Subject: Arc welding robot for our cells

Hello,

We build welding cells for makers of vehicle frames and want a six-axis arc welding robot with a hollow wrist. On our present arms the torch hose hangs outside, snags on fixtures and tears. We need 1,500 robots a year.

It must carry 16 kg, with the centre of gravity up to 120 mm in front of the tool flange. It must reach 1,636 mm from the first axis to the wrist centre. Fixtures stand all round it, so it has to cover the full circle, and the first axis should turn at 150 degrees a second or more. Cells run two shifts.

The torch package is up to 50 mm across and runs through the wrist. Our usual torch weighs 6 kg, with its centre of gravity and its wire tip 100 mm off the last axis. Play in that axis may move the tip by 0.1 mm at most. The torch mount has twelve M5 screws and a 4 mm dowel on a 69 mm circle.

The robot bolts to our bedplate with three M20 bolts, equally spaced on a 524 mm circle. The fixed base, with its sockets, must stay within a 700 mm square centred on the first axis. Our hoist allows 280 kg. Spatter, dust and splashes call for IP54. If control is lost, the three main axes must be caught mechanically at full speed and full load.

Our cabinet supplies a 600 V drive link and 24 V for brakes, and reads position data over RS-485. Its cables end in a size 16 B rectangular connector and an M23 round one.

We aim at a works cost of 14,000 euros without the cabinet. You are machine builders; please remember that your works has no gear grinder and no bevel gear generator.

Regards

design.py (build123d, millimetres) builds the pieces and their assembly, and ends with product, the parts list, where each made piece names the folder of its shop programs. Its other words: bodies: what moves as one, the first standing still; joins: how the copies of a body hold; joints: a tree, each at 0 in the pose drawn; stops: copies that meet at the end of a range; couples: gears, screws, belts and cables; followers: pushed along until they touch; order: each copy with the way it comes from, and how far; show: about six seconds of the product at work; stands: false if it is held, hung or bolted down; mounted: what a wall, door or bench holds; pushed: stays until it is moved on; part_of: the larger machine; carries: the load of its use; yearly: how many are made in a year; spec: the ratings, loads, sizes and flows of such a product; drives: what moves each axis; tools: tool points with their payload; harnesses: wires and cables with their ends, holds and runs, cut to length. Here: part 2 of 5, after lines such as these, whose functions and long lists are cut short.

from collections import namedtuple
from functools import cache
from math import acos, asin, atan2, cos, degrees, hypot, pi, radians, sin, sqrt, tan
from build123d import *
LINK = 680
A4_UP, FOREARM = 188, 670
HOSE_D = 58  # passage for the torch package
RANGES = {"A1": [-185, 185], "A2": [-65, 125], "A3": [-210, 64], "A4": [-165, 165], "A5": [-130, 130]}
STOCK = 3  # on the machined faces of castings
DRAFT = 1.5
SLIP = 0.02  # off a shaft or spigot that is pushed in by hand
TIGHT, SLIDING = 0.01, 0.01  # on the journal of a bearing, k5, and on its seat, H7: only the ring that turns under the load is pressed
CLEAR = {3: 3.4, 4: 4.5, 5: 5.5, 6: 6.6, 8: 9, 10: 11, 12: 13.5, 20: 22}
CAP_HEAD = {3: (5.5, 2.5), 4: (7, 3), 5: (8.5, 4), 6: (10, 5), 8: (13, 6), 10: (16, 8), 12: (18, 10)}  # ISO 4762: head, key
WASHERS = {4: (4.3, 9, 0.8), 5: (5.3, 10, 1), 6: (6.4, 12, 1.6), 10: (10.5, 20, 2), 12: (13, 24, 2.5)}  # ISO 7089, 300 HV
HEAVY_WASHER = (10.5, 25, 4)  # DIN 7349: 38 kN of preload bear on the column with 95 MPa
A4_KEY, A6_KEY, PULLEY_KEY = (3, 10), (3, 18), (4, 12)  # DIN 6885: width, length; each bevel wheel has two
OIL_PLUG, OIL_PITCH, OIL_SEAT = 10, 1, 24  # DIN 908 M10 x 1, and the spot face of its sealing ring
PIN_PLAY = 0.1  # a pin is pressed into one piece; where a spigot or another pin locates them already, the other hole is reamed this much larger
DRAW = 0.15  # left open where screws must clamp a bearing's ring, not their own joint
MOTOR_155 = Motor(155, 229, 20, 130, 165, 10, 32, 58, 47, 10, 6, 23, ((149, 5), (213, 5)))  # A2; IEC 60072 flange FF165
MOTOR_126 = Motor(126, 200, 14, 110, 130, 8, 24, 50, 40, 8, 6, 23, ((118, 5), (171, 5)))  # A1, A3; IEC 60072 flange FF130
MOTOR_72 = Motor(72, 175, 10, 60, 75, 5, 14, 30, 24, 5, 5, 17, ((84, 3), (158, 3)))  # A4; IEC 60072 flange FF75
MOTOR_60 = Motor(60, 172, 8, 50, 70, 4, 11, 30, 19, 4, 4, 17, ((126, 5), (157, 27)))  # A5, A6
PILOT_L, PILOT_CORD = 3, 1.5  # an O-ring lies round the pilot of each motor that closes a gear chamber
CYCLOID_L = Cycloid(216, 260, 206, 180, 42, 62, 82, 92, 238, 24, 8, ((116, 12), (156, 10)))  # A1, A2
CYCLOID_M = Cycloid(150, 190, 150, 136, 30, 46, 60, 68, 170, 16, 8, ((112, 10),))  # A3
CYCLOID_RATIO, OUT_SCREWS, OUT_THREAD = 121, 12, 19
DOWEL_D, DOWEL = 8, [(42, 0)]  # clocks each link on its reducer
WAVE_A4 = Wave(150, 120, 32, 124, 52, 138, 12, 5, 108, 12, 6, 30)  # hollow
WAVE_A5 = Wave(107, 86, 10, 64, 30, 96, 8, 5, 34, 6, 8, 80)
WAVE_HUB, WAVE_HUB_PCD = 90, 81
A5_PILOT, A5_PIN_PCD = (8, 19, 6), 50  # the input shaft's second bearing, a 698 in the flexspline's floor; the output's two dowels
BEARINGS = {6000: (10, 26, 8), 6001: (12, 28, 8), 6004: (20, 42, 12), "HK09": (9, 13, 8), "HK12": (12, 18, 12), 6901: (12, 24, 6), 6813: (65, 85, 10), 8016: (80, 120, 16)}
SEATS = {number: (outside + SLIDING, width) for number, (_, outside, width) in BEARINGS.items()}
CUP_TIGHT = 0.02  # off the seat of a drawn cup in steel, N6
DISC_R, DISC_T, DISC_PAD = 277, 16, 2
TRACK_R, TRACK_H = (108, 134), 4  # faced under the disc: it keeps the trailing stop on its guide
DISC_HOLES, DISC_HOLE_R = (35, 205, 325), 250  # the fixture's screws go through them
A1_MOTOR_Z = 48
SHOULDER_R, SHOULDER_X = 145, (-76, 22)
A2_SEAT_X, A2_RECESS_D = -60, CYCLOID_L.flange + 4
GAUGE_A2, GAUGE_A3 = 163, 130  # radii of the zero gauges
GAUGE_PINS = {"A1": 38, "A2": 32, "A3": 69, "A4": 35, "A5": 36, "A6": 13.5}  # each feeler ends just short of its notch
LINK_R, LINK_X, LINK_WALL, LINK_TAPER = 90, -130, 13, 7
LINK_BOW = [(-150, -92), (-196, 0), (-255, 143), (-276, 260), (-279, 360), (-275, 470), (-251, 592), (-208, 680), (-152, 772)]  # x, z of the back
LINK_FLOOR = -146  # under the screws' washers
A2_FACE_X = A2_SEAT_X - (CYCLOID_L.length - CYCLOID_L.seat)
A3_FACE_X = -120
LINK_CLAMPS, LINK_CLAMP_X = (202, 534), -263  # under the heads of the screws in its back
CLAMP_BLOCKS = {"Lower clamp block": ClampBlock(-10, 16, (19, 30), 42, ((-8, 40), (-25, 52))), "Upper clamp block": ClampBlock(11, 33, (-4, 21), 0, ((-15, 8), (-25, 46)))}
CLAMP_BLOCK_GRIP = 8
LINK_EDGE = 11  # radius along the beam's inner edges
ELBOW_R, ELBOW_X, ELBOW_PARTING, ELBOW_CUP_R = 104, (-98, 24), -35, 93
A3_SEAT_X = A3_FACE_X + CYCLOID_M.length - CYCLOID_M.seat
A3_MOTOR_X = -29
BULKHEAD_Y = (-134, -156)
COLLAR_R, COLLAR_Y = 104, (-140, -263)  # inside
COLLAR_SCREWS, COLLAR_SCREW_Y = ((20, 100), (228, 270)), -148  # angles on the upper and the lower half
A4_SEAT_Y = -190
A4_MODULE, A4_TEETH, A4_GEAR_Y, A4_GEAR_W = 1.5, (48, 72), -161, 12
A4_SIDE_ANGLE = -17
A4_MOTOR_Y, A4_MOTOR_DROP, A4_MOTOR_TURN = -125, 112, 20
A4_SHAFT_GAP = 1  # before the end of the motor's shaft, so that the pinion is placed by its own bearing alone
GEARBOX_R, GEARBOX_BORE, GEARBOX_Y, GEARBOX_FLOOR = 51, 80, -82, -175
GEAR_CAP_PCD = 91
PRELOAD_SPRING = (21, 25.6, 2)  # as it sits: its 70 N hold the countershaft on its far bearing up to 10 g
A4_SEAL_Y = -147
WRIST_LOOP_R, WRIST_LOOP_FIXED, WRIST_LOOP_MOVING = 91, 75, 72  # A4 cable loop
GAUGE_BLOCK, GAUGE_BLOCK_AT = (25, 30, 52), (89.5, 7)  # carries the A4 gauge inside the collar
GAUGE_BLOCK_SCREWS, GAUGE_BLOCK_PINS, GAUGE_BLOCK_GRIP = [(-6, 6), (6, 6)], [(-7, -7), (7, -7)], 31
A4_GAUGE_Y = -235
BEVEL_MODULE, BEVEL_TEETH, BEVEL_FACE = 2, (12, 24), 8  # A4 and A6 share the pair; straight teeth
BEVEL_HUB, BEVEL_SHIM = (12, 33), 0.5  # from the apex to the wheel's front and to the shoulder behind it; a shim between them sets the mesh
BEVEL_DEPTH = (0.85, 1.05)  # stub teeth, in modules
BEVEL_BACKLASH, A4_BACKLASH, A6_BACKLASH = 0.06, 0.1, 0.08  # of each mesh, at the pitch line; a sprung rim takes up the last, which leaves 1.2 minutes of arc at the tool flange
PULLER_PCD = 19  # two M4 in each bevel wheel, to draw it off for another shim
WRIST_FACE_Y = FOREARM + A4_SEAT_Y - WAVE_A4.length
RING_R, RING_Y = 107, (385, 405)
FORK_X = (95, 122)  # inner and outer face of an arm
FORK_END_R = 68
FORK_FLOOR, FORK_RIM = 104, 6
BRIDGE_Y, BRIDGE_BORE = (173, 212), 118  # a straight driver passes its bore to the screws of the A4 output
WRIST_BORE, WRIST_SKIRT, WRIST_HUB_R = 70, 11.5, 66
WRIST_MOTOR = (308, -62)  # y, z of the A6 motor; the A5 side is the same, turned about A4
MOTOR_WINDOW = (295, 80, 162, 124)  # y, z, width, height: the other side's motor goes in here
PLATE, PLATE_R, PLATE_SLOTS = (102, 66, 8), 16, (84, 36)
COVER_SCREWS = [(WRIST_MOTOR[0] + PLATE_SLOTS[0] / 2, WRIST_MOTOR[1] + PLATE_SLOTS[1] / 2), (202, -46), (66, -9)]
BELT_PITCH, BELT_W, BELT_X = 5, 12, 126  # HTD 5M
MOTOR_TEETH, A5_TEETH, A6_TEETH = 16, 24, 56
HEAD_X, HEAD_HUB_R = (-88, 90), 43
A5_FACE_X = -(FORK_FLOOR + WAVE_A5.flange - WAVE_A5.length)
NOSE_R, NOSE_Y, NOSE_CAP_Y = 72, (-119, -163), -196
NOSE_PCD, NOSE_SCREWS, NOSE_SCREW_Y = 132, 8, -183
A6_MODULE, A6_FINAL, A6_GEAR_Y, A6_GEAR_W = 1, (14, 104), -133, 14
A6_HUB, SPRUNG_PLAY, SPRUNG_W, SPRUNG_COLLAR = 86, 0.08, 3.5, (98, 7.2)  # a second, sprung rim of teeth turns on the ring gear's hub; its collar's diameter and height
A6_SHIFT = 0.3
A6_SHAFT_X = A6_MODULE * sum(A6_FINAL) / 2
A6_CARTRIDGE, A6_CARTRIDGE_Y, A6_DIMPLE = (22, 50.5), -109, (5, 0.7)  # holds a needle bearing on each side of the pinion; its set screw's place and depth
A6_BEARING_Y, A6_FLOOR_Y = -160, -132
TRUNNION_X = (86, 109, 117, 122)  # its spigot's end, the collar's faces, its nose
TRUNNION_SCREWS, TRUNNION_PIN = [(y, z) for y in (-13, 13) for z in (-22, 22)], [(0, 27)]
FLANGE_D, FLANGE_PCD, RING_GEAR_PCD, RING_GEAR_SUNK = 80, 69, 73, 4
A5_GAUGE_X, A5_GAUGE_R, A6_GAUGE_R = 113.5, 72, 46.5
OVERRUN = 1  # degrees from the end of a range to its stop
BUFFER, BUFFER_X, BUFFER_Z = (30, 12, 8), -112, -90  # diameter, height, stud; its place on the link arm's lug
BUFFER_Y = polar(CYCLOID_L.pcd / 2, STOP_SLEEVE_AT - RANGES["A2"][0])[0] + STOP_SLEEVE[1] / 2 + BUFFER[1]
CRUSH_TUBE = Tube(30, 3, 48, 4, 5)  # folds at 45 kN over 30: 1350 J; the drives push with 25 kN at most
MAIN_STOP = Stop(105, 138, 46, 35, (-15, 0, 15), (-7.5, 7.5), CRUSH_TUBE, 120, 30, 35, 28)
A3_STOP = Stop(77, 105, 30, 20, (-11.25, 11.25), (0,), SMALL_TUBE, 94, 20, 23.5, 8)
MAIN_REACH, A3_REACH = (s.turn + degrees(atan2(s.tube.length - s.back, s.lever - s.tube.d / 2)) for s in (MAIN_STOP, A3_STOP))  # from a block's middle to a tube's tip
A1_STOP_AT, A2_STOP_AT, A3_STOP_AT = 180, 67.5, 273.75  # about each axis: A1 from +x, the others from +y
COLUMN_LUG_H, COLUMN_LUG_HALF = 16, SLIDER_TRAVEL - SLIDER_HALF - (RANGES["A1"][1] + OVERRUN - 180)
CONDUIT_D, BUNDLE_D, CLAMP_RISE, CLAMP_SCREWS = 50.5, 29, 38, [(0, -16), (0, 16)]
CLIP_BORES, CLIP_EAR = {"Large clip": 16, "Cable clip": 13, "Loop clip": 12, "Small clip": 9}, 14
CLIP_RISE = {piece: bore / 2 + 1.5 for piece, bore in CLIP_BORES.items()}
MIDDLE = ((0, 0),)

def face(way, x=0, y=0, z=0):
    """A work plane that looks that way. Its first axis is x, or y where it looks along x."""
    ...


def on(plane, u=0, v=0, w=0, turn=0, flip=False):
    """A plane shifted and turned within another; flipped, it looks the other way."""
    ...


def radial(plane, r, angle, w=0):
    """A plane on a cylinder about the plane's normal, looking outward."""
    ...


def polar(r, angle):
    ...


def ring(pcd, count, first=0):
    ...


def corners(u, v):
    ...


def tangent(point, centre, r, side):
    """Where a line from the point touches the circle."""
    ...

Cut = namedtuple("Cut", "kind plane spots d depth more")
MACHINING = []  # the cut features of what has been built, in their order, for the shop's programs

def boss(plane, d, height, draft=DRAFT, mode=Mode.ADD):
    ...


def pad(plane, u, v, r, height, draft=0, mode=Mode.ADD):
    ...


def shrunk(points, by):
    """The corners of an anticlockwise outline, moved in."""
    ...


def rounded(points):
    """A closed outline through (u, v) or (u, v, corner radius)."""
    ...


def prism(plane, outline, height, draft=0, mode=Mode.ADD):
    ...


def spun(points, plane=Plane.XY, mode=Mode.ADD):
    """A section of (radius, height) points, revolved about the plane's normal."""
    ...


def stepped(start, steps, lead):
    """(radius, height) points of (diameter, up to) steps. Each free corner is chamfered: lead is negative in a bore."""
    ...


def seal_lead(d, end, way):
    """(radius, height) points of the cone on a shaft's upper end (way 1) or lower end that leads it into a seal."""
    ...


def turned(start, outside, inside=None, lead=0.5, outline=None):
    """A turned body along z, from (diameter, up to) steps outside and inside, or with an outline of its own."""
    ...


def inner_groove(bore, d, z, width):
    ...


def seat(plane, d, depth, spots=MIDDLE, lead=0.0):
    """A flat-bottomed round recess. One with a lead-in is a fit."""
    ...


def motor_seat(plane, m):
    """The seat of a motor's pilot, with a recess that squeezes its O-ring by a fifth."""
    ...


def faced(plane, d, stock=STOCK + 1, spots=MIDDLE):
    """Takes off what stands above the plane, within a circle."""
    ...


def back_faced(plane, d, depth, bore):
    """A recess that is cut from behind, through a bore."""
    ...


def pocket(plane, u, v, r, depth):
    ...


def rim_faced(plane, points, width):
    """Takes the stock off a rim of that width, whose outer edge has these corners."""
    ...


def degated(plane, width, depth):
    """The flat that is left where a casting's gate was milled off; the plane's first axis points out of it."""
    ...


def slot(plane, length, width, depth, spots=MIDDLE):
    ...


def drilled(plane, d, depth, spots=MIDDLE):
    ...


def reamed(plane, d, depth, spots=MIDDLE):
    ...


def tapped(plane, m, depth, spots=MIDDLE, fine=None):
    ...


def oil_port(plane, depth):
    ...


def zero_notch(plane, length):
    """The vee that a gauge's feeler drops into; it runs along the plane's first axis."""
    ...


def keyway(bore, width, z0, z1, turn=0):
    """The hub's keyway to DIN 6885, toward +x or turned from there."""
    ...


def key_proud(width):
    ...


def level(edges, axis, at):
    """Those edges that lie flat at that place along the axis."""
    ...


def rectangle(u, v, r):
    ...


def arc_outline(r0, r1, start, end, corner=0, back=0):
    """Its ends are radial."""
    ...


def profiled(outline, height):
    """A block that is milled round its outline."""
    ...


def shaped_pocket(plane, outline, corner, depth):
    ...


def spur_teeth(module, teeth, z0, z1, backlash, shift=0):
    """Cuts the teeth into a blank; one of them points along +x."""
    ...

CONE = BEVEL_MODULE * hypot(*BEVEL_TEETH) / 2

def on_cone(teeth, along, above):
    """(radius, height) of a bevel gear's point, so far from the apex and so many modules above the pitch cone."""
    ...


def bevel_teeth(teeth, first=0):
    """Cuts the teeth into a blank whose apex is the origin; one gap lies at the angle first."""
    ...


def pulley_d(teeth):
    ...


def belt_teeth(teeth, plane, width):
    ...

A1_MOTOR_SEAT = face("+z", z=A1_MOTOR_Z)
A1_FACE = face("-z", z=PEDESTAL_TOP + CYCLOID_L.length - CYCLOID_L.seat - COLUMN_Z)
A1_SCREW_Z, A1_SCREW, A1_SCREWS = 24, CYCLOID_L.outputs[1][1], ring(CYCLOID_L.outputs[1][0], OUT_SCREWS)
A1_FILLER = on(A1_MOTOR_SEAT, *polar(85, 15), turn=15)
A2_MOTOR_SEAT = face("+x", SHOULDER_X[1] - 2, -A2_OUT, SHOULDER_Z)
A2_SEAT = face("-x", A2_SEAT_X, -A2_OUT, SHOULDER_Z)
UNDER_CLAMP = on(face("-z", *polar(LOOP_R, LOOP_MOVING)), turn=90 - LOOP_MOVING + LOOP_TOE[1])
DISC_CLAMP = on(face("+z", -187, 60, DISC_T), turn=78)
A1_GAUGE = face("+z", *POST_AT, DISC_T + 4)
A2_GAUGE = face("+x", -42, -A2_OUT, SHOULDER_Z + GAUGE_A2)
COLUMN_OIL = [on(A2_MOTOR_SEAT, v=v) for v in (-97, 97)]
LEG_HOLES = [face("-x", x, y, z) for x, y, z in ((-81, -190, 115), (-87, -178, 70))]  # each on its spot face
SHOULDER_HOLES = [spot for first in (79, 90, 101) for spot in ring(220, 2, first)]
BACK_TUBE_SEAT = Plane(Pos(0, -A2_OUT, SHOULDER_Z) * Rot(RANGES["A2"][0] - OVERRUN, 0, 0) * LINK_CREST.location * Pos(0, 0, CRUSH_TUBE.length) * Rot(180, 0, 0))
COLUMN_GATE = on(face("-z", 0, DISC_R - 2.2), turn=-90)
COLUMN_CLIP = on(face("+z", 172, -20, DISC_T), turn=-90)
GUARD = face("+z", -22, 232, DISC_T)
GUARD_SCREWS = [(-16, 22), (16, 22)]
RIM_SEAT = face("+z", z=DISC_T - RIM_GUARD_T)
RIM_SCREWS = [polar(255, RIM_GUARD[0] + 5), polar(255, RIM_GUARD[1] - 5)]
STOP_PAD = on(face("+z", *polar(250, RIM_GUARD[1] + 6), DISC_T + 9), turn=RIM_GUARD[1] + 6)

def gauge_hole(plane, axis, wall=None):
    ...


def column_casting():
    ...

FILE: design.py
def make_column():
    with BuildPart() as part:
        add(column_casting())
        faced(A1_FACE.offset(6), 206)
        seat(A1_FACE.offset(6), CYCLOID_L.output, 6, lead=1)
        reamed(A1_FACE, DOWEL_D + PIN_PLAY, 12, DOWEL)
        shaped_pocket(on(face("-z", z=-TRACK_H - STOCK - 1), turn=180 - A1_STOP_AT), arc_outline(TRACK_R[0] - 4, TRACK_R[1] + 4, COLUMN_LUG_HALF + 2, 358 - COLUMN_LUG_HALF, 7), 7, STOCK + 1)
        faced(A1_MOTOR_SEAT, 198)
        motor_seat(A1_MOTOR_SEAT, MOTOR_126)
        oil_port(A1_FILLER, 11)
        drilled(A1_FILLER, 8, 33)
        seat(A1_MOTOR_SEAT, HEAVY_WASHER[1] + 1, A1_MOTOR_Z - A1_SCREW_Z, A1_SCREWS)
        drilled(face("+z", z=A1_SCREW_Z), CLEAR[A1_SCREW], A1_SCREW_Z - A1_FACE.origin.Z + 1, A1_SCREWS)
        tapped(A1_MOTOR_SEAT, MOTOR_126.screw, 19, ring(MOTOR_126.pcd, 4, 45))
        faced(A2_SEAT, A2_RECESS_D, 20)
        seat(A2_SEAT, CYCLOID_L.spigot, CYCLOID_L.seat + 2, lead=1)
        tapped(A2_SEAT, CYCLOID_L.screw, 18, ring(CYCLOID_L.pcd, CYCLOID_L.count, 7.5))
        faced(A2_MOTOR_SEAT, 252)
        motor_seat(A2_MOTOR_SEAT, MOTOR_155)
        tapped(A2_MOTOR_SEAT, MOTOR_155.screw, 18, ring(MOTOR_155.pcd, 4, 45))
        for hole in LEG_HOLES:
            faced(hole, 13, 7)
            drilled(hole, 8, SHOULDER_X[0] + 17 - hole.origin.X)
        drilled(A2_MOTOR_SEAT, 5, 6, SHOULDER_HOLES)
        degated(COLUMN_GATE, 88, DISC_T)
        for plug in COLUMN_OIL:
            oil_port(plug, 26)
        gauge_hole(A1_GAUGE, "A1")
        gauge_hole(A2_GAUGE, "A2")
        drilled(face("+z", z=DISC_T + DISC_PAD), 8, DISC_T + DISC_PAD + 1, [polar(DISC_HOLE_R, angle) for angle in DISC_HOLES])
        drilled(UNDER_CLAMP, CLEAR[6], DISC_T + 1, CLAMP_SCREWS)
        drilled(DISC_CLAMP, CLEAR[6], DISC_T + 1, CLAMP_SCREWS)
        tapped(COLUMN_CLIP, 4, 10, [(0, CLIP_EAR)])
        tapped(GUARD, 5, 11, GUARD_SCREWS)
        tapped(RIM_SEAT, 4, 8, RIM_SCREWS)
        tapped(STOP_PAD, 8, 16, [(-10, 0), (10, 0)])
        tapped(BACK_TUBE_SEAT, CRUSH_TUBE.screw, 10)
    return part.part


# ================================================================ link arm
LINK_HUBS = [(face("+x", A2_FACE_X), CYCLOID_L), (face("+x", A3_FACE_X, 0, LINK), CYCLOID_M)]
LINK_CLAMP_SEATS = [Plane(Pos(LINK_CLAMP_X, 0, z) * Rot(0, block.tilt, 0) * on(face("+x", LINK_WALL), turn=90).location) for z, block in zip(LINK_CLAMPS, CLAMP_BLOCKS.values())]
LINK_PARTING = LINK_X - LINK_EDGE
LINK_EARTH = face("-x", LINK_X - LINK_WALL + 1, 0, 95)
ZERO_NOTCHES = [on(face("+x", x, 0, z), turn=90) for x, z in ((-80, GAUGE_A2), (-96, LINK - GAUGE_A3))]
LINK_GATE = face("+x", A2_FACE_X + 5, CYCLOID_L.output / 2 + 7.5)
BUFFER_SEAT = Plane(Pos(BUFFER_X, BUFFER_Y, BUFFER_Z) * Rot(0, 0, DRAFT) * face("-y").location)
BUFFER_LUG_Y = BUFFER_Y - (BUFFER_X - LINK_PARTING) * tan(radians(DRAFT))  # on the parting
A2_LUG = A2_STOP_AT - MAIN_REACH - RANGES["A2"][1] - OVERRUN  # the face that meets the stop block's tube
A3_LUG = [A3_STOP_AT + end + way * (OVERRUN + A3_REACH) + turn for end, way, turn in zip(RANGES["A3"][::-1], (1, -1), (0, 360))]  # where the tubes' tips come to


def link_beam(wall=0):
    """The bowed beam; with a wall, the room inside it."""
    with BuildPart() as part:
        with BuildSketch(mode=Mode.PRIVATE) as outline:
            SlotCenterToCenter(LINK, 2 * (LINK_R - wall - wall * tan(radians(LINK_TAPER))), rotation=90)
        prism(face("-x", LINK_X - wall, 0, LINK / 2), outline.sketch, 160, LINK_TAPER)
        with BuildSketch(Plane.XZ.offset(-2 * LINK_R)):
            with BuildLine():
                bow = Spline(*[(x + wall, z) for x, z in LINK_BOW])
                Polyline(bow @ 0, (0, LINK_BOW[0][1]), (0, LINK_BOW[-1][1]), bow @ 1)
            make_face()
        extrude(amount=4 * LINK_R, dir=(0, -1, 0), mode=Mode.INTERSECT)
    return part.part


@cache
def link_skin():
    with BuildPart() as part:
        add(link_beam())
        fillet(part.faces().sort_by(Axis.X)[0].edges(), 8)
        fillet(level(part.edges(), "x", LINK_X), LINK_EDGE)
    return part.part


@cache
def link_room():
    """The hollow, which opens in a window over each ring of screws."""
    with BuildPart() as part:
        add(link_beam(LINK_WALL))
        pad(face("-x", LINK_X, 0, LINK / 2), 300, LINK - 60, 1, 200, mode=Mode.INTERSECT)
        for z, turn, reach in ((0, -90, 143), (LINK, 90, 90)):
            with BuildSketch(on(face("-x", LINK_FLOOR - STOCK, 0, z), turn=turn)):
                with BuildLine():
                    half = LINK_R - LINK_WALL - 3
                    CenterArc((0, 0), half, 90, 180)
                    EllipticalCenterArc((0, 0), reach + 4, half, start_angle=-90, arc_size=180)
                make_face()
            with BuildSketch(on(face("-x", -300, 0, z), turn=turn)):
                with BuildLine():
                    CenterArc((0, 0), half - 9, 90, 180)
                    EllipticalCenterArc((0, 0), reach, half - 9, start_angle=-90, arc_size=180)
                make_face()
            loft(ruled=True)
            boss(face("-x", LINK_X, 0, z), 2 * (LINK_R - LINK_WALL), LINK_X - LINK_FLOOR + STOCK, 0, Mode.SUBTRACT)  # leaves a level pad under all twelve
    return part.part


@cache
def link_casting():
    with BuildPart() as pads:  # on the back, round the clamps' screws
        for z in LINK_CLAMPS:
            pad(face("-x", LINK_CLAMP_X + 5, 0, z), 66, 32, 12, 20, 8)
        add(Pos(-1.5) * link_beam(), mode=Mode.INTERSECT)
    with BuildPart() as part:
        add([link_skin(), pads.part])
        add(link_room(), mode=Mode.SUBTRACT)
        for (hub, unit), rim in zip(LINK_HUBS, (10, 6.5)):
            r, top = unit.output / 2 + rim, 5 + STOCK
            foot = LINK_PARTING - hub.origin.X
            spun([(0, foot), (r, foot), (r - 1, top), (0, top)], hub)
        for clamp in LINK_CLAMP_SEATS:
            pad(clamp.offset(-LINK_WALL), 28, 60, 6, LINK_WALL)
        outer, inner = (on(Plane.XY, turn=A2_LUG).from_local_coords((r, 0.7, 0)) for r in (MAIN_STOP.outer + 1, 92))
        prism(face("+x", LINK_PARTING), rounded([(BUFFER_LUG_Y, -62), (BUFFER_LUG_Y, -113, 6), (outer.X, outer.Y, 3), (inner.X, inner.Y)]), 49, DRAFT)  # 4 clear of the reducer's screws
        flanks = [on(Plane.XY, turn=angle).from_local_coords((r, -0.5 * way, 0)) for angle, way in zip(A3_LUG, (1, -1)) for r in (68, A3_STOP.outer + 3)[::way]]
        prism(face("+x", LINK_PARTING, 0, LINK), rounded([(p.X, p.Y, 3) for p in flanks]), 32, DRAFT)  # between the A3 tubes
        pad(on(ZERO_NOTCHES[0], 5, 9, -52), 24, 30, 7, 52, 2)
        pad(on(ZERO_NOTCHES[1], w=-36), 36, 40, 8, 36, 2)
    return part.part


def make_link_arm():
    with BuildPart() as part:
        add(link_casting())
        for hub, unit in LINK_HUBS:
            pcd, screw = unit.outputs[0]
            faced(hub.offset(5), unit.nose + 8, 18)
            seat(hub.offset(5), unit.output, 5, lead=1)
            drilled(hub, CLEAR[screw], hub.origin.X - LINK_FLOOR + STOCK + 1, ring(pcd, OUT_SCREWS, 15))
            reamed(hub, DOWEL_D + PIN_PLAY, hub.origin.X - LINK_FLOOR + STOCK + 1, DOWEL)
            faced(face("-x", LINK_FLOOR, 0, hub.origin.Z), WASHERS[screw][1] + 1, spots=ring(pcd, OUT_SCREWS, 15))
        for clamp in LINK_CLAMP_SEATS:
            back = on(clamp, w=-LINK_WALL, flip=True)
            faced(back, 12, 9, CLAMP_SCREWS)
            drilled(back, CLEAR[6], LINK_WALL + 1, CLAMP_SCREWS)
        faced(LINK_EARTH, 18)
        tapped(LINK_EARTH, 5, 14)
        tapped(BUFFER_SEAT, BUFFER[2], 13)
        for notch in ZERO_NOTCHES:
            zero_notch(notch, 8)
        degated(LINK_GATE, 60, LINK_GATE.origin.X - LINK_PARTING + 1)
    return part.part


def clamp_on(block):
    return on(Plane.XY, *block.at, block.height, block.turn)


def clamp_block(block):
    (u0, u1), (v0, v1) = block.outline
    under = on(clamp_on(block), w=-block.height, flip=True)
    with BuildPart() as part:
        profiled(rounded([(u0, v0, 5), (u1, v0, 5), (u1, v1, 5), (u0, v1, 5)]), block.height)
        seat(under, CAP_HEAD[6][0] + 1, block.height - CLAMP_BLOCK_GRIP, CLAMP_SCREWS)
        drilled(clamp_on(block), CLEAR[6], CLAMP_BLOCK_GRIP + 1, CLAMP_SCREWS)
        tapped(face("-z"), 6, 14, CLAMP_SCREWS)
    return part.part


def make_lower_clamp_block():
    return clamp_block(CLAMP_BLOCKS["Lower clamp block"])


def make_upper_clamp_block():
    return clamp_block(CLAMP_BLOCKS["Upper clamp block"])


# ================================================================ arm housing
A3_SEAT = face("-x", A3_SEAT_X)
A3_MOTOR_SEAT = face("+x", A3_MOTOR_X)
FOREARM_AXIS = face("-y", z=A4_UP)
A4_SEAT = FOREARM_AXIS.offset(-A4_SEAT_Y)
SIDE_X, SIDE_DROP = polar(A4_MODULE * sum(A4_TEETH) / 2, A4_SIDE_ANGLE)
SIDE_Z = A4_UP + SIDE_DROP
A4_MOTOR_Z = SIDE_Z - A4_MOTOR_DROP
GEARBOX_MOUTH = face("+y", SIDE_X, GEARBOX_Y, SIDE_Z)
A4_MOTOR_SEAT = on(face("-z", SIDE_X, A4_MOTOR_Y, A4_MOTOR_Z), turn=90 - A4_MOTOR_TURN)
A4_PINION_BEARING = 60  # below the bevel pair's apex
A3_GAUGE = face("+x", -24, 0, -GAUGE_A3)
GAUGE_BLOCK_SEAT = on(A4_SEAT, *GAUGE_BLOCK_AT)
A4_GAUGE = face("+x", GAUGE_BLOCK[0] / 2, -GAUGE_BLOCK_AT[1], A4_SEAT_Y - A4_GAUGE_Y)  # on its block
ELBOW_BOSSES = [face("+y", x, ELBOW_R + 9, z) for x, z in ((-4, 38), (-4, -16), (-50, 36))]
BRACKET_SEAT = face("-y", -42, -112, 38)
NECK_HOLE, BULKHEAD_VENTS = (-80, 96), [polar(86, 45), polar(92, 291)]  # the fixture uses them too
BRACKET_SCREWS = [(-10, 0), (10, 0)]
TIE_MOUNT = face("-y", -74, -ELBOW_R - 1.5, 6)
ELBOW_CLAMP_AT, ELBOW_CLAMP_ROLL, ELBOW_CLAMP_TURN = (-92, -211, 36), 42, 60  # aimed so that the loop swings and twists over A3, and doesn't fold
ELBOW_CLAMP = Plane(Pos(ELBOW_CLAMP_AT) * Rot(0, -ELBOW_CLAMP_ROLL, 0) * Rot(0, 0, ELBOW_CLAMP_TURN))
OUTER_CLIP = on(FOREARM_AXIS, *polar(117, A4_SIDE_ANGLE), -A4_SEAT_Y - 1, A4_SIDE_ANGLE - 90)
GEARBOX_OIL = face("+x", SIDE_X + GEARBOX_R + 5, A4_MOTOR_Y, SIDE_Z)
FIXED_CLIP = on(radial(FOREARM_AXIS, WRIST_LOOP_R - CLIP_RISE["Loop clip"], WRIST_LOOP_FIXED, 167), turn=90)
ARM_EARTHS = [face("-y", SIDE_X + 2 + x, A4_MOTOR_Y - 35, 88) for x in (-12, 12)]  # one for the wire from the base, one for the wire to the wrist
FEEDER_EARTH = face("+x", 16, -74, 114)  # for the wire feeder
COWL = ((-138, 101, 290), (-70, 90, 278), (30, 80, 240))  # y, flank, crown


def cowl_body(wall=0):
    """The cowl that sweeps from the collar down to the elbow."""
    with BuildPart() as part:
        for k, (y, flank, crown) in enumerate(COWL):
            with BuildSketch(face("-y", y=y + (k - 1) * wall)):
                with BuildLine():
                    side = Spline((-76 + wall, 60), (-flank + wall, A4_UP - 10), (-flank * 0.72 + wall * 0.7, crown - 33 - wall * 0.7), (0, crown - wall), (60, crown - 19 - wall))
                    Polyline(side @ 1, (60, 60), side @ 0)
                make_face()
        loft()
    return part.part

@cache
def arm_casting():
    with BuildPart() as cowl:
        add(cowl_body())
        add(cowl_body(9), mode=Mode.SUBTRACT)
        with BuildSketch(Plane.YZ.offset(-150)):
            with BuildLine():
                rim = Spline((18, 70), (12, 140), (-22, 220), (-62, 262), (-84, 300))
                Polyline(rim @ 1, (-137, 300), (-137, 70), rim @ 0)
            make_face()
        extrude(amount=300, dir=(1, 0, 0), mode=Mode.INTERSECT)
        prism(Plane.XY, rounded([(-30, 40), (-30, -40), (52, -140), (90, -140), (90, 40)]), 320, mode=Mode.SUBTRACT)
    with BuildPart() as part:
        spun([(0, ELBOW_X[0]), (ELBOW_R - 1, ELBOW_X[0], 3), (ELBOW_R + 0.3, ELBOW_PARTING - 3), (ELBOW_R + 3, ELBOW_PARTING), (ELBOW_R + 1, ELBOW_X[1], 5), (0, ELBOW_X[1])], face("+x"))
        prism(face("+x", -79), rounded([(40, 80), (14, 122, 20), (-139, 122), (-139, 86), (-104, 62, 20), (-92, 20)]), 95)
        add(cowl.part)
        spun([(0, -BULKHEAD_Y[0]), (COLLAR_R, -BULKHEAD_Y[0], 3), (COLLAR_R, -BULKHEAD_Y[1]), (75, -BULKHEAD_Y[1], 3), (74.5, STOCK - A4_SEAT_Y), (0, STOCK - A4_SEAT_Y)], FOREARM_AXIS)
        spun([(0, STOCK), (GEARBOX_R, STOCK), (GEARBOX_R, A4_SEAT_Y - GEARBOX_Y + 1, 6), (0, A4_SEAT_Y - GEARBOX_Y + 1)], GEARBOX_MOUTH)
        pad(A4_MOTOR_SEAT.offset(-16), 74, 74, 10, 16 + STOCK)
        pad(face("+z", SIDE_X + 2, A4_MOTOR_Y, A4_MOTOR_Z + 10), 80, 72, 18, A4_MOTOR_DROP - 10)
        pad(on(A3_GAUGE, v=12, w=-GAUGE_PINS["A3"]), 30, 54, 13, GAUGE_PINS["A3"])
        pad(BRACKET_SEAT.offset(-26), 38, 26, 6, 26)
        pad(on(FIXED_CLIP, v=4, w=-12), 14, 34, 3, 12)
        pad(GAUGE_BLOCK_SEAT.offset(-14), GAUGE_BLOCK[0] + 1, GAUGE_BLOCK[1], 4, 14 + STOCK)
        pad(TIE_MOUNT.offset(-5), 32, 16, 3, 5)
        boss(face("+z", 0, -94, 277), 18, 8)
        spun([(0, -4), (10, -4), (9, 7, 3), (0, 7)], face("+y", SIDE_X - 4, A4_MOTOR_Y + 36, 99))  # knob behind the A4 motor's neck
        boss(face("-x", -76, *NECK_HOLE), 18, 12)
        prism(face("+y", y=ELBOW_R - 10), rounded([(12, -50, 14), (12, 48, 15), (-88, -50, 14)]), 15)  # pad under the three bosses
        for top in (*ELBOW_BOSSES[:2], ELBOW_BOSSES[2].offset(2), GEARBOX_OIL.offset(2)):
            spun([(0, -20), (13, -20), (11, 0, 2), (0, 0)], top)
        boss(A3_MOTOR_SEAT.offset(STOCK), 2 * ELBOW_CUP_R - 3, 60, -DRAFT, mode=Mode.SUBTRACT)
        boss(A3_SEAT.offset(STOCK), CYCLOID_M.flange - 4, 16, 0, mode=Mode.SUBTRACT)
        boss(A3_SEAT.offset(STOCK - CYCLOID_M.seat - 1), CYCLOID_M.spigot - 2 * STOCK, 40, 0, mode=Mode.SUBTRACT)
        boss(A3_SEAT.offset(-CYCLOID_M.seat - 9), 110, 20, 0, mode=Mode.SUBTRACT)
        boss(A3_MOTOR_SEAT.offset(-30), 80, 40, 0, mode=Mode.SUBTRACT)
        pad(face("+x", -64, -96, 94), 50, 32, 14, 84, mode=Mode.SUBTRACT)
        boss(FOREARM_AXIS.offset(120), 68, 80, 0, mode=Mode.SUBTRACT)
        boss(FOREARM_AXIS.offset(158), 109, 40, 0, mode=Mode.SUBTRACT)
        boss(GEARBOX_MOUTH.offset(GEARBOX_FLOOR - GEARBOX_Y + STOCK), GEARBOX_BORE - 2 * STOCK, 100, 0, mode=Mode.SUBTRACT)
        boss(A4_MOTOR_SEAT.offset(-90), 28, 100, 0, mode=Mode.SUBTRACT)
    return part.part


def make_arm_housing():
    with BuildPart() as part:
        add(arm_casting())
        faced(A3_SEAT, CYCLOID_M.flange + 2, 17)
        seat(A3_SEAT, CYCLOID_M.spigot, CYCLOID_M.seat + 1, lead=1)
        tapped(A3_SEAT, CYCLOID_M.screw, 17, ring(CYCLOID_M.pcd, CYCLOID_M.count, 7.5))
        pocket(A3_MOTOR_SEAT.offset(STOCK + 1), MOTOR_126.side + 2, MOTOR_126.side + 2, 16, STOCK + 1)
        motor_seat(A3_MOTOR_SEAT, MOTOR_126)
        tapped(A3_MOTOR_SEAT, MOTOR_126.screw, 13, ring(MOTOR_126.pcd, 4, 45))
        faced(A4_SEAT, 156)
        seat(A4_SEAT, WAVE_A4.spigot, 6, lead=1)
        seat(A4_SEAT.offset(-6), 115, A4_SEAL_Y - A4_SEAT_Y - 14)
        seat(FOREARM_AXIS.offset(8 - A4_SEAL_Y), 85, 8, lead=0.5)
        seat(FOREARM_AXIS.offset(-A4_SEAL_Y), 73, BULKHEAD_Y[0] - A4_SEAL_Y + 1)
        tapped(A4_SEAT, WAVE_A4.screw, 10, ring(WAVE_A4.pcd, WAVE_A4.count))
        faced(GEARBOX_MOUTH, 2 * GEARBOX_R + 2)
        seat(GEARBOX_MOUTH, GEARBOX_BORE, GEARBOX_Y - GEARBOX_FLOOR, lead=1)
        seat(GEARBOX_MOUTH.offset(GEARBOX_FLOOR - GEARBOX_Y), *SEATS[6001], lead=0.5)
        seat(GEARBOX_MOUTH.offset(GEARBOX_FLOOR - GEARBOX_Y - 8), 22, 1.5)
        tapped(GEARBOX_MOUTH, 4, 10, ring(GEAR_CAP_PCD, 4))
        faced(A4_MOTOR_SEAT, 100)
        motor_seat(A4_MOTOR_SEAT, MOTOR_72)
        seat(A4_MOTOR_SEAT.offset(-PILOT_L - 1), SEATS[6004][0], A4_MOTOR_DROP - A4_PINION_BEARING - PILOT_L - 1, lead=0.5)
        seat(A4_MOTOR_SEAT.offset(A4_PINION_BEARING - A4_MOTOR_DROP), 36, 28)
        tapped(A4_MOTOR_SEAT, MOTOR_72.screw, 12, ring(MOTOR_72.pcd, 4, 45))
        gauge_hole(A3_GAUGE, "A3")
        drilled(face("+x", -64, *NECK_HOLE), 8, 30)
        drilled(FOREARM_AXIS.offset(-BULKHEAD_Y[1]), 6, 23, BULKHEAD_VENTS)
        tapped(BRACKET_SEAT, 6, 13, BRACKET_SCREWS)
        tapped(TIE_MOUNT, 4, 7.5)
        for top in ELBOW_BOSSES[:2]:
            tapped(top, 8, 12)  # for the wire feeder's bracket
        for top, depth in ((ELBOW_BOSSES[2], 11), (GEARBOX_OIL, 20)):
            faced(top, OIL_SEAT)
            oil_port(top, depth)
        drilled(ELBOW_BOSSES[2], 8, 74)  # oil way of A3
        pocket(GAUGE_BLOCK_SEAT.offset(STOCK + 1), GAUGE_BLOCK[0] + 9, GAUGE_BLOCK[1] + 8, 7, STOCK + 1)
        tapped(GAUGE_BLOCK_SEAT, 5, 10.5, GAUGE_BLOCK_SCREWS)
        reamed(GAUGE_BLOCK_SEAT, 4, 6.5, GAUGE_BLOCK_PINS)
        for clip in (FIXED_CLIP, OUTER_CLIP):
            tapped(clip, 4, 8, [(0, CLIP_EAR)])
        tapped(FEEDER_EARTH, 5, 10.5)
        for stud in ARM_EARTHS:
            faced(stud, 14)
            tapped(stud, 5, 10.5)
        for angle in sum(COLLAR_SCREWS, ()):
            tapped(radial(FOREARM_AXIS, COLLAR_R, angle, -COLLAR_SCREW_Y), 4, 10)
    return part.part


# ================================================================ wrist body
FORK_SIDES = [face("+x"), face("-x")]  # A6 side, A5 side: one is the other, turned about A4
WRIST_FACE = face("+y", y=WRIST_FACE_Y)
WRIST_AXIS = face("-y")
BAY = face("-y", y=RING_Y[0] + 2)
BAY_SEAT = BAY.offset(-2)  # under the washers of the A4 output's screws
A5_GAUGE = face("+z", A5_GAUGE_X, 0, A5_GAUGE_R)
MOVING_CLIP = on(face("+y", y=RING_Y[1]), *polar(WRIST_LOOP_R + 2.5, -WRIST_LOOP_MOVING), turn=90 - WRIST_LOOP_MOVING)
BAY_CLIPS = [on(BAY, *polar(74, angle), turn=angle - 90) for angle in (-62, -118)]
WRIST_EARTH = face("+y", 90, RING_Y[1] - 1)  # inside the collar
BRIDGE_PLUG = face("-z", 4, 190, -98)
PLATE_SCREWS = [(WRIST_MOTOR[0] + u, WRIST_MOTOR[1] + v) for u, v in corners(*PLATE_SLOTS)]


def fork_corners(inset=0):
    """An arm of the fork and its cover, from the side: it falls from the pivot to its motor."""
    nose = [(*polar(FORK_END_R / cos(radians(48)), angle), FORK_END_R - 2) for angle in (120, 216)]
    return shrunk([*nose, (84, -80, 250), (226, -104, 250), (381, -104, 36), (381, 10, 36), (176, 14, 250)], inset)


def fork_outline(inset=0):
    return rounded(fork_corners(inset))


@cache
def wrist_casting():
    inner, outer = FORK_X
    with BuildPart() as part:
        for y, u, v, lean in ((RING_Y[0], RING_R, RING_R - 0.5, -30), (300, 120, 102, -33), (200, 122, 90, -33), (110, 112, 52, -16)):
            with BuildSketch(on(face("-y", y=y), turn=lean)):
                Ellipse(u, v)
        loft()
        spun([(0, RING_Y[0] - 1), (RING_R + 0.5, RING_Y[0] - 1), (RING_R + 0.5, RING_Y[1], 3), (WRIST_HUB_R, RING_Y[1], 8),
              (WRIST_HUB_R, WRIST_FACE_Y + WRIST_SKIRT + STOCK), (0, WRIST_FACE_Y + WRIST_SKIRT + STOCK)], face("+y"))
        for way in (1, -1):  # webs from the ring to the fork's arms
            web = [(inner - 18, 340), (inner + 5, 340), (inner + 5, 380), (inner - 12, RING_Y[0] + 5), (inner - 18, RING_Y[0] + 5)]
            prism(face("+z", z=-42 * way - 24), rounded([(way * x, y) for x, y in web]), 48)
        pad(face("+z", 0, (BRIDGE_Y[1] + RING_Y[0] + 2) / 2, -150), 2 * inner - 4, RING_Y[0] + 2 - BRIDGE_Y[1], 22, 300, mode=Mode.SUBTRACT)
        pad(face("+z", 0, 0, -150), 2 * inner + 2, 2 * BRIDGE_Y[0], 60, 300, mode=Mode.SUBTRACT)
        for side in FORK_SIDES:
            pad(on(side, *MOTOR_WINDOW[:2], 60), *MOTOR_WINDOW[2:], 26, 80, mode=Mode.SUBTRACT)
            with BuildPart() as arm:
                prism(side.offset(inner), fork_outline(-0.7), outer + STOCK - inner, DRAFT)
                fillet(level(arm.edges(), "x", side.offset(inner).origin.X), 5)
            prism(side.offset(FORK_FLOOR + STOCK), fork_outline(FORK_RIM + 0.4), 30, -DRAFT, Mode.SUBTRACT)
            pad(on(side, *WRIST_MOTOR, 80), MOTOR_60.side + 7, MOTOR_60.side + 3, 4, 40, mode=Mode.SUBTRACT)
            for spot in COVER_SCREWS[1:]:
                boss(on(side, *spot, FORK_FLOOR), 15, PLATE[2] + STOCK, 3)
        boss(FORK_SIDES[0].offset(FORK_FLOOR), 100, TRUNNION_X[1] + STOCK - FORK_FLOOR, 3)
        boss(face("+x", -outer), 72, 2 * outer, 0, mode=Mode.SUBTRACT)
        boss(BRIDGE_PLUG.offset(-18), 24, 18, 0)
        pad(face("+x", inner + 5, 0, A5_GAUGE_R - 6.5), 15, 17, 3, outer - inner - 5.5, DRAFT)
        boss(face("+y", y=100), BRIDGE_BORE, 140, 0, mode=Mode.SUBTRACT)
        boss(face("+y", y=370), WRIST_BORE, 80, 0, mode=Mode.SUBTRACT)
        with BuildSketch(face("-y", y=RING_Y[1] + 1)):  # the wrist motors' leads
            SlotArc(Edge.make_three_point_arc(*[polar(88, angle) for angle in (26, 42, 58)]), 24)
        extrude(amount=24, mode=Mode.SUBTRACT)
    return part.part


def make_wrist_body():
    with BuildPart() as part:
        add(wrist_casting())
        for side in FORK_SIDES:
            rim_faced(side.offset(FORK_X[1]), fork_corners(), FORK_RIM)
            pocket(on(side, *WRIST_MOTOR, FORK_FLOOR + STOCK + 1), PLATE[0] + 4, PLATE[1] + 2, PLATE_R, STOCK + 1)
            tapped(side.offset(FORK_FLOOR), 5, 14, PLATE_SCREWS)
            faced(side.offset(FORK_FLOOR + PLATE[2]), 18, spots=COVER_SCREWS[1:])
            tapped(side.offset(FORK_FLOOR + PLATE[2]), 5, 19, COVER_SCREWS[1:])
        pivot, gear = FORK_SIDES[0].offset(TRUNNION_X[1]), FORK_SIDES[1].offset(FORK_FLOOR)
        faced(pivot, 104)
        seat(pivot, *SEATS[6813], lead=0.5)
        seat(pivot.offset(-BEARINGS[6813][2]), 79, 5)
        faced(gear, WAVE_A5.outside + 3)
        seat(gear, WAVE_A5.spigot, FORK_FLOOR - FORK_X[0] + 1, lead=0.5)
        tapped(gear, WAVE_A5.screw, 11, ring(WAVE_A5.pcd, WAVE_A5.count))
        faced(WRIST_FACE.offset(WRIST_SKIRT), 2 * WRIST_HUB_R + 6)
        seat(WRIST_FACE.offset(WRIST_SKIRT), WAVE_A4.output, WRIST_SKIRT, lead=1)
        seat(WRIST_FACE, 92, 5, lead=0.5)
        seat(WRIST_FACE.offset(-5), 78.4, 3)
        back_faced(BAY, WAVE_A4.out_pcd + 13, BAY_SEAT.origin.Y - BAY.origin.Y, WRIST_BORE)
        drilled(WRIST_FACE, CLEAR[WAVE_A4.out_screw], WRIST_FACE_Y - BAY.origin.Y + 1, ring(WAVE_A4.out_pcd, WAVE_A4.out_count, 15))
        reamed(WRIST_FACE, 6, 10, [(WAVE_A4.out_pcd / 2, 0)])
        for clip in (MOVING_CLIP, *BAY_CLIPS):
            tapped(clip, 4, 10, [(0, CLIP_EAR)])
        faced(WRIST_EARTH, 14)
        tapped(WRIST_EARTH, 5, 10.5)
        oil_port(BRIDGE_PLUG, 12)  # for a hose guide, and plugged without one
        pocket(on(FORK_SIDES[0], 0, A5_GAUGE_R + 10, FORK_X[1] + 1), 36, 20, 8, FORK_X[1] - FORK_X[0] - 3)
        tapped(A5_GAUGE, 8, 14)
        tapped(radial(WRIST_AXIS, RING_R + 0.5, -45, -sum(RING_Y) / 2), 6, 9)
        zero_notch(face("+x", WRIST_HUB_R, FOREARM + A4_GAUGE_Y + 1), 10)
    return part.part


# ================================================================ swivel head
GEAR_BORE = face("+y", A6_SHAFT_X)
A6_GAUGE = face("+y", 0, NOSE_Y[0], A6_GAUGE_R)
CARTRIDGE_SCREW = face("+x", A6_SHAFT_X + A6_CARTRIDGE[0] / 2 - A6_DIMPLE[1], A6_CARTRIDGE_Y - A6_DIMPLE[0])  # its tip: it bears behind the needle bearings
KEEPERS = [(0, -16.5), (0, 16.5)]  # two screws with washers hold the A6 shaft's ball bearing in its seat
A5_PINS = ring(A5_PIN_PCD, 2, 90)


@cache
def head_casting():
    rear, front = NOSE_Y
    with BuildPart() as part:
        with BuildSketch(Plane.YZ.offset(-100)):
            with BuildLine():
                top, low = (tangent((front + 2, way * 33), (0, 0), HEAD_HUB_R, -way) for way in (1, -1))
                Polyline(top, (front + 2, 33), (front + 2, -33), low)
                ThreePointArc(low, (HEAD_HUB_R, 0), top)
            make_face()
        extrude(amount=200, dir=(1, 0, 0))
        left, right = HEAD_X[0] - STOCK, HEAD_X[1] + STOCK
        with BuildPart(mode=Mode.INTERSECT):
            prism(Plane.XY, rounded([(left, 60), (left, -60, 60), (-56, front), (73, front), (right, -62, 60), (right, 60),
                                     (HOSE_D / 2, 60), (HOSE_D / 2, rear - 4), (-38, rear - 4), (-64, -56, 40), (-64, 60)]), 60, 1.2)
            mirror(about=Plane.XY)
        fillet([e for e in part.edges() if e.geom_type == GeomType.ELLIPSE and e.center().Y > 0], 4)
        spun([(0, -rear), (NOSE_R, -rear, 14), (NOSE_R, STOCK - front), (0, STOCK - front)], WRIST_AXIS)
        spun([(0, -rear - 1), (30, -rear - 1), (30, STOCK - A6_FLOOR_Y), (52, STOCK - A6_FLOOR_Y, 3), (53, 10 - front), (0, 10 - front)], WRIST_AXIS, Mode.SUBTRACT)
        boss(GEAR_BORE.offset(-BEVEL_HUB[1] + STOCK), 46, 80, 0, Mode.SUBTRACT)
    return part.part


def make_swivel_head():
    front, floor = WRIST_AXIS.offset(-NOSE_Y[1]), WRIST_AXIS.offset(-A6_FLOOR_Y)
    gear_side, pivot_side, shaft = FORK_SIDES[1].offset(-HEAD_X[0]), FORK_SIDES[0].offset(HEAD_X[1]), [(A6_SHAFT_X, 0)]
    with BuildPart() as part:
        add(head_casting())
        faced(front, 2 * NOSE_R + 6)
        seat(front, BEARINGS[8016][1], A6_BEARING_Y - NOSE_Y[1], lead=0.5)
        seat(WRIST_AXIS.offset(-A6_BEARING_Y), 111, A6_FLOOR_Y - A6_BEARING_Y)
        seat(front, A6_CARTRIDGE[0], A6_CARTRIDGE_Y - NOSE_Y[1], shaft, lead=0.3)
        seat(floor, 80, 8, lead=0.5)
        seat(floor.offset(-8), 67, NOSE_Y[0] - A6_FLOOR_Y - 7.5)
        drilled(WRIST_AXIS.offset(-A6_CARTRIDGE_Y), 14, 70, shaft)
        tapped(CARTRIDGE_SCREW.offset(14), 4, 16)
        tapped(A6_GAUGE, 8, NOSE_Y[0] - A6_FLOOR_Y + 3)
        tapped(front, 5, 13, ring(NOSE_PCD, NOSE_SCREWS, 22.5))
        seat(GEAR_BORE.offset(HEAD_HUB_R + 1), 52, HEAD_HUB_R + 1 + BEVEL_HUB[1])
        seat(GEAR_BORE.offset(-BEVEL_HUB[1]), *SEATS[6000], lead=0.5)
        seat(GEAR_BORE.offset(-BEVEL_HUB[1] - BEARINGS[6000][2]), 21, 1.5)
        tapped(GEAR_BORE.offset(-BEVEL_HUB[1]), 4, 9, KEEPERS)
        faced(gear_side, 2 * HEAD_HUB_R + 6)
        seat(gear_side, WAVE_A5.output, A5_FACE_X - HEAD_X[0], lead=0.5)
        tapped(FORK_SIDES[1].offset(-A5_FACE_X), WAVE_A5.out_screw, 23, ring(WAVE_A5.out_pcd, WAVE_A5.out_count))
        reamed(FORK_SIDES[1].offset(-A5_FACE_X), 6 + PIN_PLAY, 10, A5_PINS)
        faced(pivot_side, 2 * HEAD_HUB_R + 6)
        seat(pivot_side, 34, 18, lead=0.5)
        tapped(pivot_side, 4, 9.5, TRUNNION_SCREWS)
        reamed(pivot_side, 4, 8.5, TRUNNION_PIN)
    return part.part


# ================================================================ A4 drive
def key_seat(d, width, length, z, turn=0):
    """The seat of a parallel key to DIN 6885, on the +x side of a shaft or turned from there."""
    slot(radial(Plane.XY, d / 2, turn, z), length, width, width - key_proud(width))


def pinion_head():
    teeth, (tip, root) = BEVEL_TEETH[0], BEVEL_DEPTH
    return [on_cone(teeth, CONE - BEVEL_FACE, tip), on_cone(teeth, CONE, tip), on_cone(teeth, CONE, -root - 0.15)]


def make_bevel_wheel():
    teeth, (tip, root), front, back = BEVEL_TEETH[1], BEVEL_DEPTH, BEVEL_HUB[0], BEVEL_HUB[1] - BEVEL_SHIM
    toe, heel = on_cone(teeth, CONE - BEVEL_FACE, tip), on_cone(teeth, CONE, -root - 1.5)
    outer = [toe, on_cone(teeth, CONE, tip), heel, (14, heel[1]), (14, back - 6), (11, back - 6), (11, back - 1), (7.3, back - 1), (7.3, back)]
    inner = [(toe[0] - 0.2, toe[1]), (15, front), (5, front), (5, back - 0.3), (5.3, back)]
    with BuildPart() as part:
        spun(outer + inner[::-1])
        MACHINING.append(Cut("turned", Plane.XY, MIDDLE, 0, 0, (outer, inner)))
        for turn in (0, 180):
            keyway(10, A6_KEY[0], front, back, turn)
        tapped(face("-z", z=front), 4, 8, ring(PULLER_PCD, 2, 90))
        bevel_teeth(teeth)
    return part.part


def make_a4_bevel_pinion():
    """Its shank slips over the motor's shaft, whose key stands in the slot."""
    head, end = pinion_head(), A4_MOTOR_DROP - PILOT_L - 2
    shank = stepped(head[-1][1], [(18, 36), (25, A4_PINION_BEARING), (20 + TIGHT, A4_PINION_BEARING + 13), (19.8, end)], 0.5)[2:]
    with BuildPart() as part:
        turned(head[0][1], None, [(0, A4_MOTOR_DROP - MOTOR_72.shaft_l - A4_SHAFT_GAP), (MOTOR_72.shaft, end)], outline=[*head, (9, head[-1][1]), *shank])
        slot(radial(Plane.XY, 10, 0, end - 10), 30, MOTOR_72.key, 4.5)
        bevel_teeth(BEVEL_TEETH[0], 9)
    return part.part


A4_GEAR_Z = A4_MOTOR_Y - A4_GEAR_Y  # along the countershaft, from the bevel pair's apex
A4_JOURNALS = (A4_MOTOR_Y - GEARBOX_Y + 2, A4_MOTOR_Y - GEARBOX_FLOOR)
A4_KEY_Z, A6_KEY_Z = BEVEL_HUB[0] + A4_KEY[1] / 2, BEVEL_HUB[1] - A6_KEY[1] / 2 - 1


def make_a4_countershaft():
    z0, z1 = A4_GEAR_Z - 0.5, A4_GEAR_Z + A4_GEAR_W + 0.5
    with BuildPart() as part:
        turned(A4_JOURNALS[0], [(10 + TIGHT, BEVEL_HUB[1]), (18, z0), (A4_MODULE * (A4_TEETH[0] + 2), z1), (16, A4_JOURNALS[1]), (12 + TIGHT, A4_JOURNALS[1] + 8)], lead=0.3)
        for turn in (0, 180):
            key_seat(10, *A4_KEY, A4_KEY_Z, turn)
        spur_teeth(A4_MODULE, A4_TEETH[0], z0, z1, A4_BACKLASH)
    return part.part


def make_a4_spacer():
    length = BEVEL_HUB[0] - A4_JOURNALS[0] - BEARINGS[6000][2]
    with BuildPart() as part:
        turned(0, [(14, length)], [(10.2, length)], 0.3)
    return part.part


def make_a4_bearing_sleeve():
    """Keeps the pinion's bearing in its seat; the motor's pilot backs it, with play so that the motor's flange seats."""
    length = A4_MOTOR_DROP - PILOT_L - A4_PINION_BEARING - BEARINGS[6004][2] - DRAW
    with BuildPart() as part:
        turned(0, [(41.9, length)], [(35, length)])
    return part.part


def make_a4_hollow_gear():
    with BuildPart() as part:
        turned(0, [(A4_MODULE * (A4_TEETH[1] + 2), A4_GEAR_W)], [(73, A4_GEAR_W - 2), (WAVE_HUB, A4_GEAR_W)], 0.3)
        drilled(face("-z"), CLEAR[4], A4_GEAR_W - 1, ring(WAVE_HUB_PCD, 6))
        spur_teeth(A4_MODULE, A4_TEETH[1], 0, A4_GEAR_W, A4_BACKLASH)
    return part.part


def make_gearbox_cap():
    r = GEARBOX_BORE / 2 - SLIP
    outline = [(r - 0.5, -10), (r, -9), (r, -6.5), (r - 1.5, -6.5), (r - 1.5, -3.5), (r, -3.5), (r, 0), (GEARBOX_R, 0), (GEARBOX_R, 6.5), (GEARBOX_R - 1.5, 8),
               (35, 8), (32, 11), (30, 21), (27, 24)]
    with BuildPart() as part:
        turned(-10, None, [(SEATS[6000][0], PRELOAD_SPRING[2] - 2), (21, 12), (0, 24)], outline=outline)  # the spring pushes the way of the bevel's thrust
        drilled(face("+z", z=8), CLEAR[4], 9, ring(GEAR_CAP_PCD, 4))
    return part.part


def make_a4_gauge_block():
    top = face("+z", z=GAUGE_BLOCK[2])
    with BuildPart() as part:
        profiled(rectangle(*GAUGE_BLOCK[:2], 2), GAUGE_BLOCK[2])
        seat(top, 10, GAUGE_BLOCK[2] - GAUGE_BLOCK_GRIP, GAUGE_BLOCK_SCREWS)
        drilled(face("-z"), CLEAR[5], GAUGE_BLOCK_GRIP + 1, [(u, -v) for u, v in GAUGE_BLOCK_SCREWS])
        for (u, v), play in zip(GAUGE_BLOCK_PINS, (0, PIN_PLAY)):
            reamed(face("-z"), 4 + play, 6.5, [(u, -v)])
        gauge_hole(A4_GAUGE, "A4", GAUGE_BLOCK[0])
    return part.part


HOLLOW_L = FOREARM - WRIST_FACE_Y + BULKHEAD_Y[0]


def make_hollow_shaft():
    """Turns with the wrist and keeps the oil off the hose; the wrist's hub clamps its collar."""
    with BuildPart() as part:
        turned(-5, None, [(64, HOLLOW_L)], outline=stepped(-5, [(92 - 2 * SLIP, 0), (70, HOLLOW_L)], 0.5)[:-2] + seal_lead(70, HOLLOW_L, 1))
    return part.part


def make_hose_liner():
    with BuildPart() as part:
        turned(-8, [(78, -5), (63.9, HOLLOW_L + 2)], [(HOSE_D, HOLLOW_L + 2)])
    return part.part


# ================================================================ A5 and A6 drives
PULLEY_RIM = 2
PULLEY_X = (TRUNNION_X[3], BELT_X + BELT_W + 1 + PULLEY_RIM)  # of the two at the pivot
PULLEY_KEY_X = sum(PULLEY_X) / 2
MOTOR_PULLEY_X = FORK_FLOOR + PLATE[2] + 2
A5_BEARING_Z, A5_CIRCLIP = -1, (23.6, 29.4, 1.2)  # DIN 472 for a bore of 28, as it sits
RING_GEAR_PINS = ring(RING_GEAR_PCD, 4, 45)
RING_GEAR_SCREWS = [spot for first in (-22.5, 0, 22.5) for spot in ring(RING_GEAR_PCD, 4, first)]
TOOL_TURN = 180 / A6_FINAL[1]  # of the ring gear's teeth against its holes: a gap faces the pinion at zero


def make_motor_plate():
    """Slides in its slots to tension the belt."""
    top = face("+z", z=PLATE[2])
    with BuildPart() as part:
        profiled(rectangle(*PLATE[:2], PLATE_R), PLATE[2])
        seat(face("-z"), MOTOR_60.pilot, PLATE[2] + 0.5, lead=0.5)
        tapped(top, MOTOR_60.screw, PLATE[2] + 2, ring(MOTOR_60.pcd, 4, 45))
        slot(face("-z"), CLEAR[5] + 3, CLEAR[5], PLATE[2] + 0.5, corners(*PLATE_SLOTS))
    return part.part


def make_motor_pulley():
    z0, z1 = BELT_X - 1 - MOTOR_PULLEY_X, BELT_X + BELT_W + 1 - MOTOR_PULLEY_X
    with BuildPart() as part:
        turned(0, [(30, z0), (pulley_d(MOTOR_TEETH), z1)], [(MOTOR_60.shaft, z1)], 0.3)
        keyway(MOTOR_60.shaft, MOTOR_60.key, 0, z1)
        tapped(radial(Plane.XY, 15, 90, z0 / 2), 4, 11)
        belt_teeth(MOTOR_TEETH, face("+z", z=z1), z1 - z0)
    return part.part


def make_pivot_pulley(teeth):
    z0, z1, length = BELT_X - 1 - PULLEY_X[0], BELT_X + BELT_W + 1 - PULLEY_X[0], PULLEY_X[1] - PULLEY_X[0]
    with BuildPart() as part:
        turned(1, [(22, z0), (pulley_d(teeth), z1), (round(pulley_d(teeth)) + 6, length)], [(12, length)], 0.3)
        keyway(12, 4, 1, length)
        belt_teeth(teeth, face("-z", z=z0), z1 - z0)
    return part.part


def make_a5_pulley():
    return make_pivot_pulley(A5_TEETH)


def make_a6_pulley():
    return make_pivot_pulley(A6_TEETH)


def make_a5_gear_cover():
    """Holds the input shaft's ball bearing between a shoulder and a circlip."""
    bore, width = SEATS[6001]
    with BuildPart() as part:
        turned(-3, [(78 - 2 * SLIP, 0), (WAVE_A5.outside, 4), (38, 10.5)], [(24, A5_BEARING_Z), (bore, 10.5)])
        inner_groove(bore, A5_CIRCLIP[1], A5_BEARING_Z + width, A5_CIRCLIP[2] + 0.1)
        drilled(face("+z", z=4), CLEAR[WAVE_A5.screw], 5, ring(WAVE_A5.pcd, WAVE_A5.count))
    return part.part

def make_trunnion():
    """The head's second pivot; the A6 bevel pinion runs inside it."""
    start, shoulder, collar, end = (x - HEAD_X[1] for x in TRUNNION_X)
    bore, width = SEATS[6901]
    with BuildPart() as part:
        turned(start, [(34 - SLIP, 0), (BEARINGS[6813][0] + TIGHT, shoulder), (70, collar), (36, end)], [(bore, start + width), (20, end - width - DRAW), (bore, end)])
        drilled(face("+z", z=collar), CLEAR[4], collar + 1, TRUNNION_SCREWS)
        reamed(face("-z"), 4, 6.5, [(u, -v) for u, v in TRUNNION_PIN])
        zero_notch(radial(Plane.XY, 35, 90, A5_GAUGE_X - HEAD_X[1]), 10)
    return part.part


def make_a6_spacer():
    """Between the inner rings in the trunnion, so that the pulley's screw does not load the balls."""
    length = TRUNNION_X[3] - TRUNNION_X[0] - 2 * BEARINGS[6901][2]
    with BuildPart() as part:
        turned(0, [(15.5, length)], [(12.2, length)], 0.3)
    return part.part


def make_a6_bevel_pinion():
    """A shim behind its shoulder sets its depth in the mesh."""
    head, shoulder, end = pinion_head(), TRUNNION_X[0] - A6_SHAFT_X - 1, PULLEY_X[1] - 0.5 - A6_SHAFT_X
    with BuildPart() as part:
        turned(head[0][1], None, outline=[*head, (7.6, head[-1][1]), (7.6, shoulder), (6 + TIGHT / 2, shoulder), (6 + TIGHT / 2, end - 0.5), (5.5, end)])
        key_seat(12, *PULLEY_KEY, PULLEY_KEY_X - A6_SHAFT_X)
        tapped(face("+z", z=end), 4, 10)
        bevel_teeth(BEVEL_TEETH[0], 15)
    return part.part


A6_PINION_Z = (-A6_GEAR_Y - 0.5, A6_GEAR_W + SPRUNG_W - A6_GEAR_Y)  # along its shaft, from the bevel pair's apex
A6_NEEDLES = {"HK09": A6_PINION_Z[1] + 1, "HK12": A6_PINION_Z[0] - 1 - BEARINGS["HK12"][2]}


def make_a6_pinion_shaft():
    """The wheel clamps the ball bearing against its shoulder; the needles run on the shaft itself, on both sides of the teeth."""
    (z0, z1), start, (nose, _, width) = A6_PINION_Z, BEVEL_HUB[0] + 0.5, BEARINGS["HK09"]
    with BuildPart() as part:
        turned(start, [(10 + TIGHT, BEVEL_HUB[1] + BEARINGS[6000][2]), (BEARINGS["HK12"][0], z0), (A6_MODULE * (A6_FINAL[0] + 2 + 2 * A6_SHIFT), z1),
                       (nose, A6_NEEDLES["HK09"] + width)], lead=0.3)
        for turn in (0, 180):
            key_seat(10, *A6_KEY, A6_KEY_Z, turn)
        tapped(face("-z", z=start), 4, 10)
        spur_teeth(A6_MODULE, A6_FINAL[0], z0, z1, A6_BACKLASH, A6_SHIFT)
    return part.part


def make_a6_bearing_cartridge():
    """Both cups' seats are ground in one chucking. The ring gear reaches the pinion through its window; a set screw in the dimple clocks it."""
    (outside, length), (z0, z1) = A6_CARTRIDGE, (z + A6_CARTRIDGE_Y for z in A6_PINION_Z)
    with BuildPart() as part:
        turned(0, [(outside - SLIP / 2, length)], [(BEARINGS["HK12"][1] - CUP_TIGHT, z1 + 1), (BEARINGS["HK09"][1] - CUP_TIGHT, length)], 0.3)
        pocket(radial(Plane.XY, outside / 2, 180, (z0 + z1) / 2), z1 - z0 + 1, outside + 8, 5.5, 5.6)
        pocket(radial(Plane.XY, outside / 2, 180, (z1 + length) / 2), length - z1 + 4, outside + 8, 4.5, 1.8)  # clears the sprung rim's collar and spring
        seat(radial(Plane.XY, outside / 2, 0, A6_DIMPLE[0]), 4.5, A6_DIMPLE[1])
    return part.part
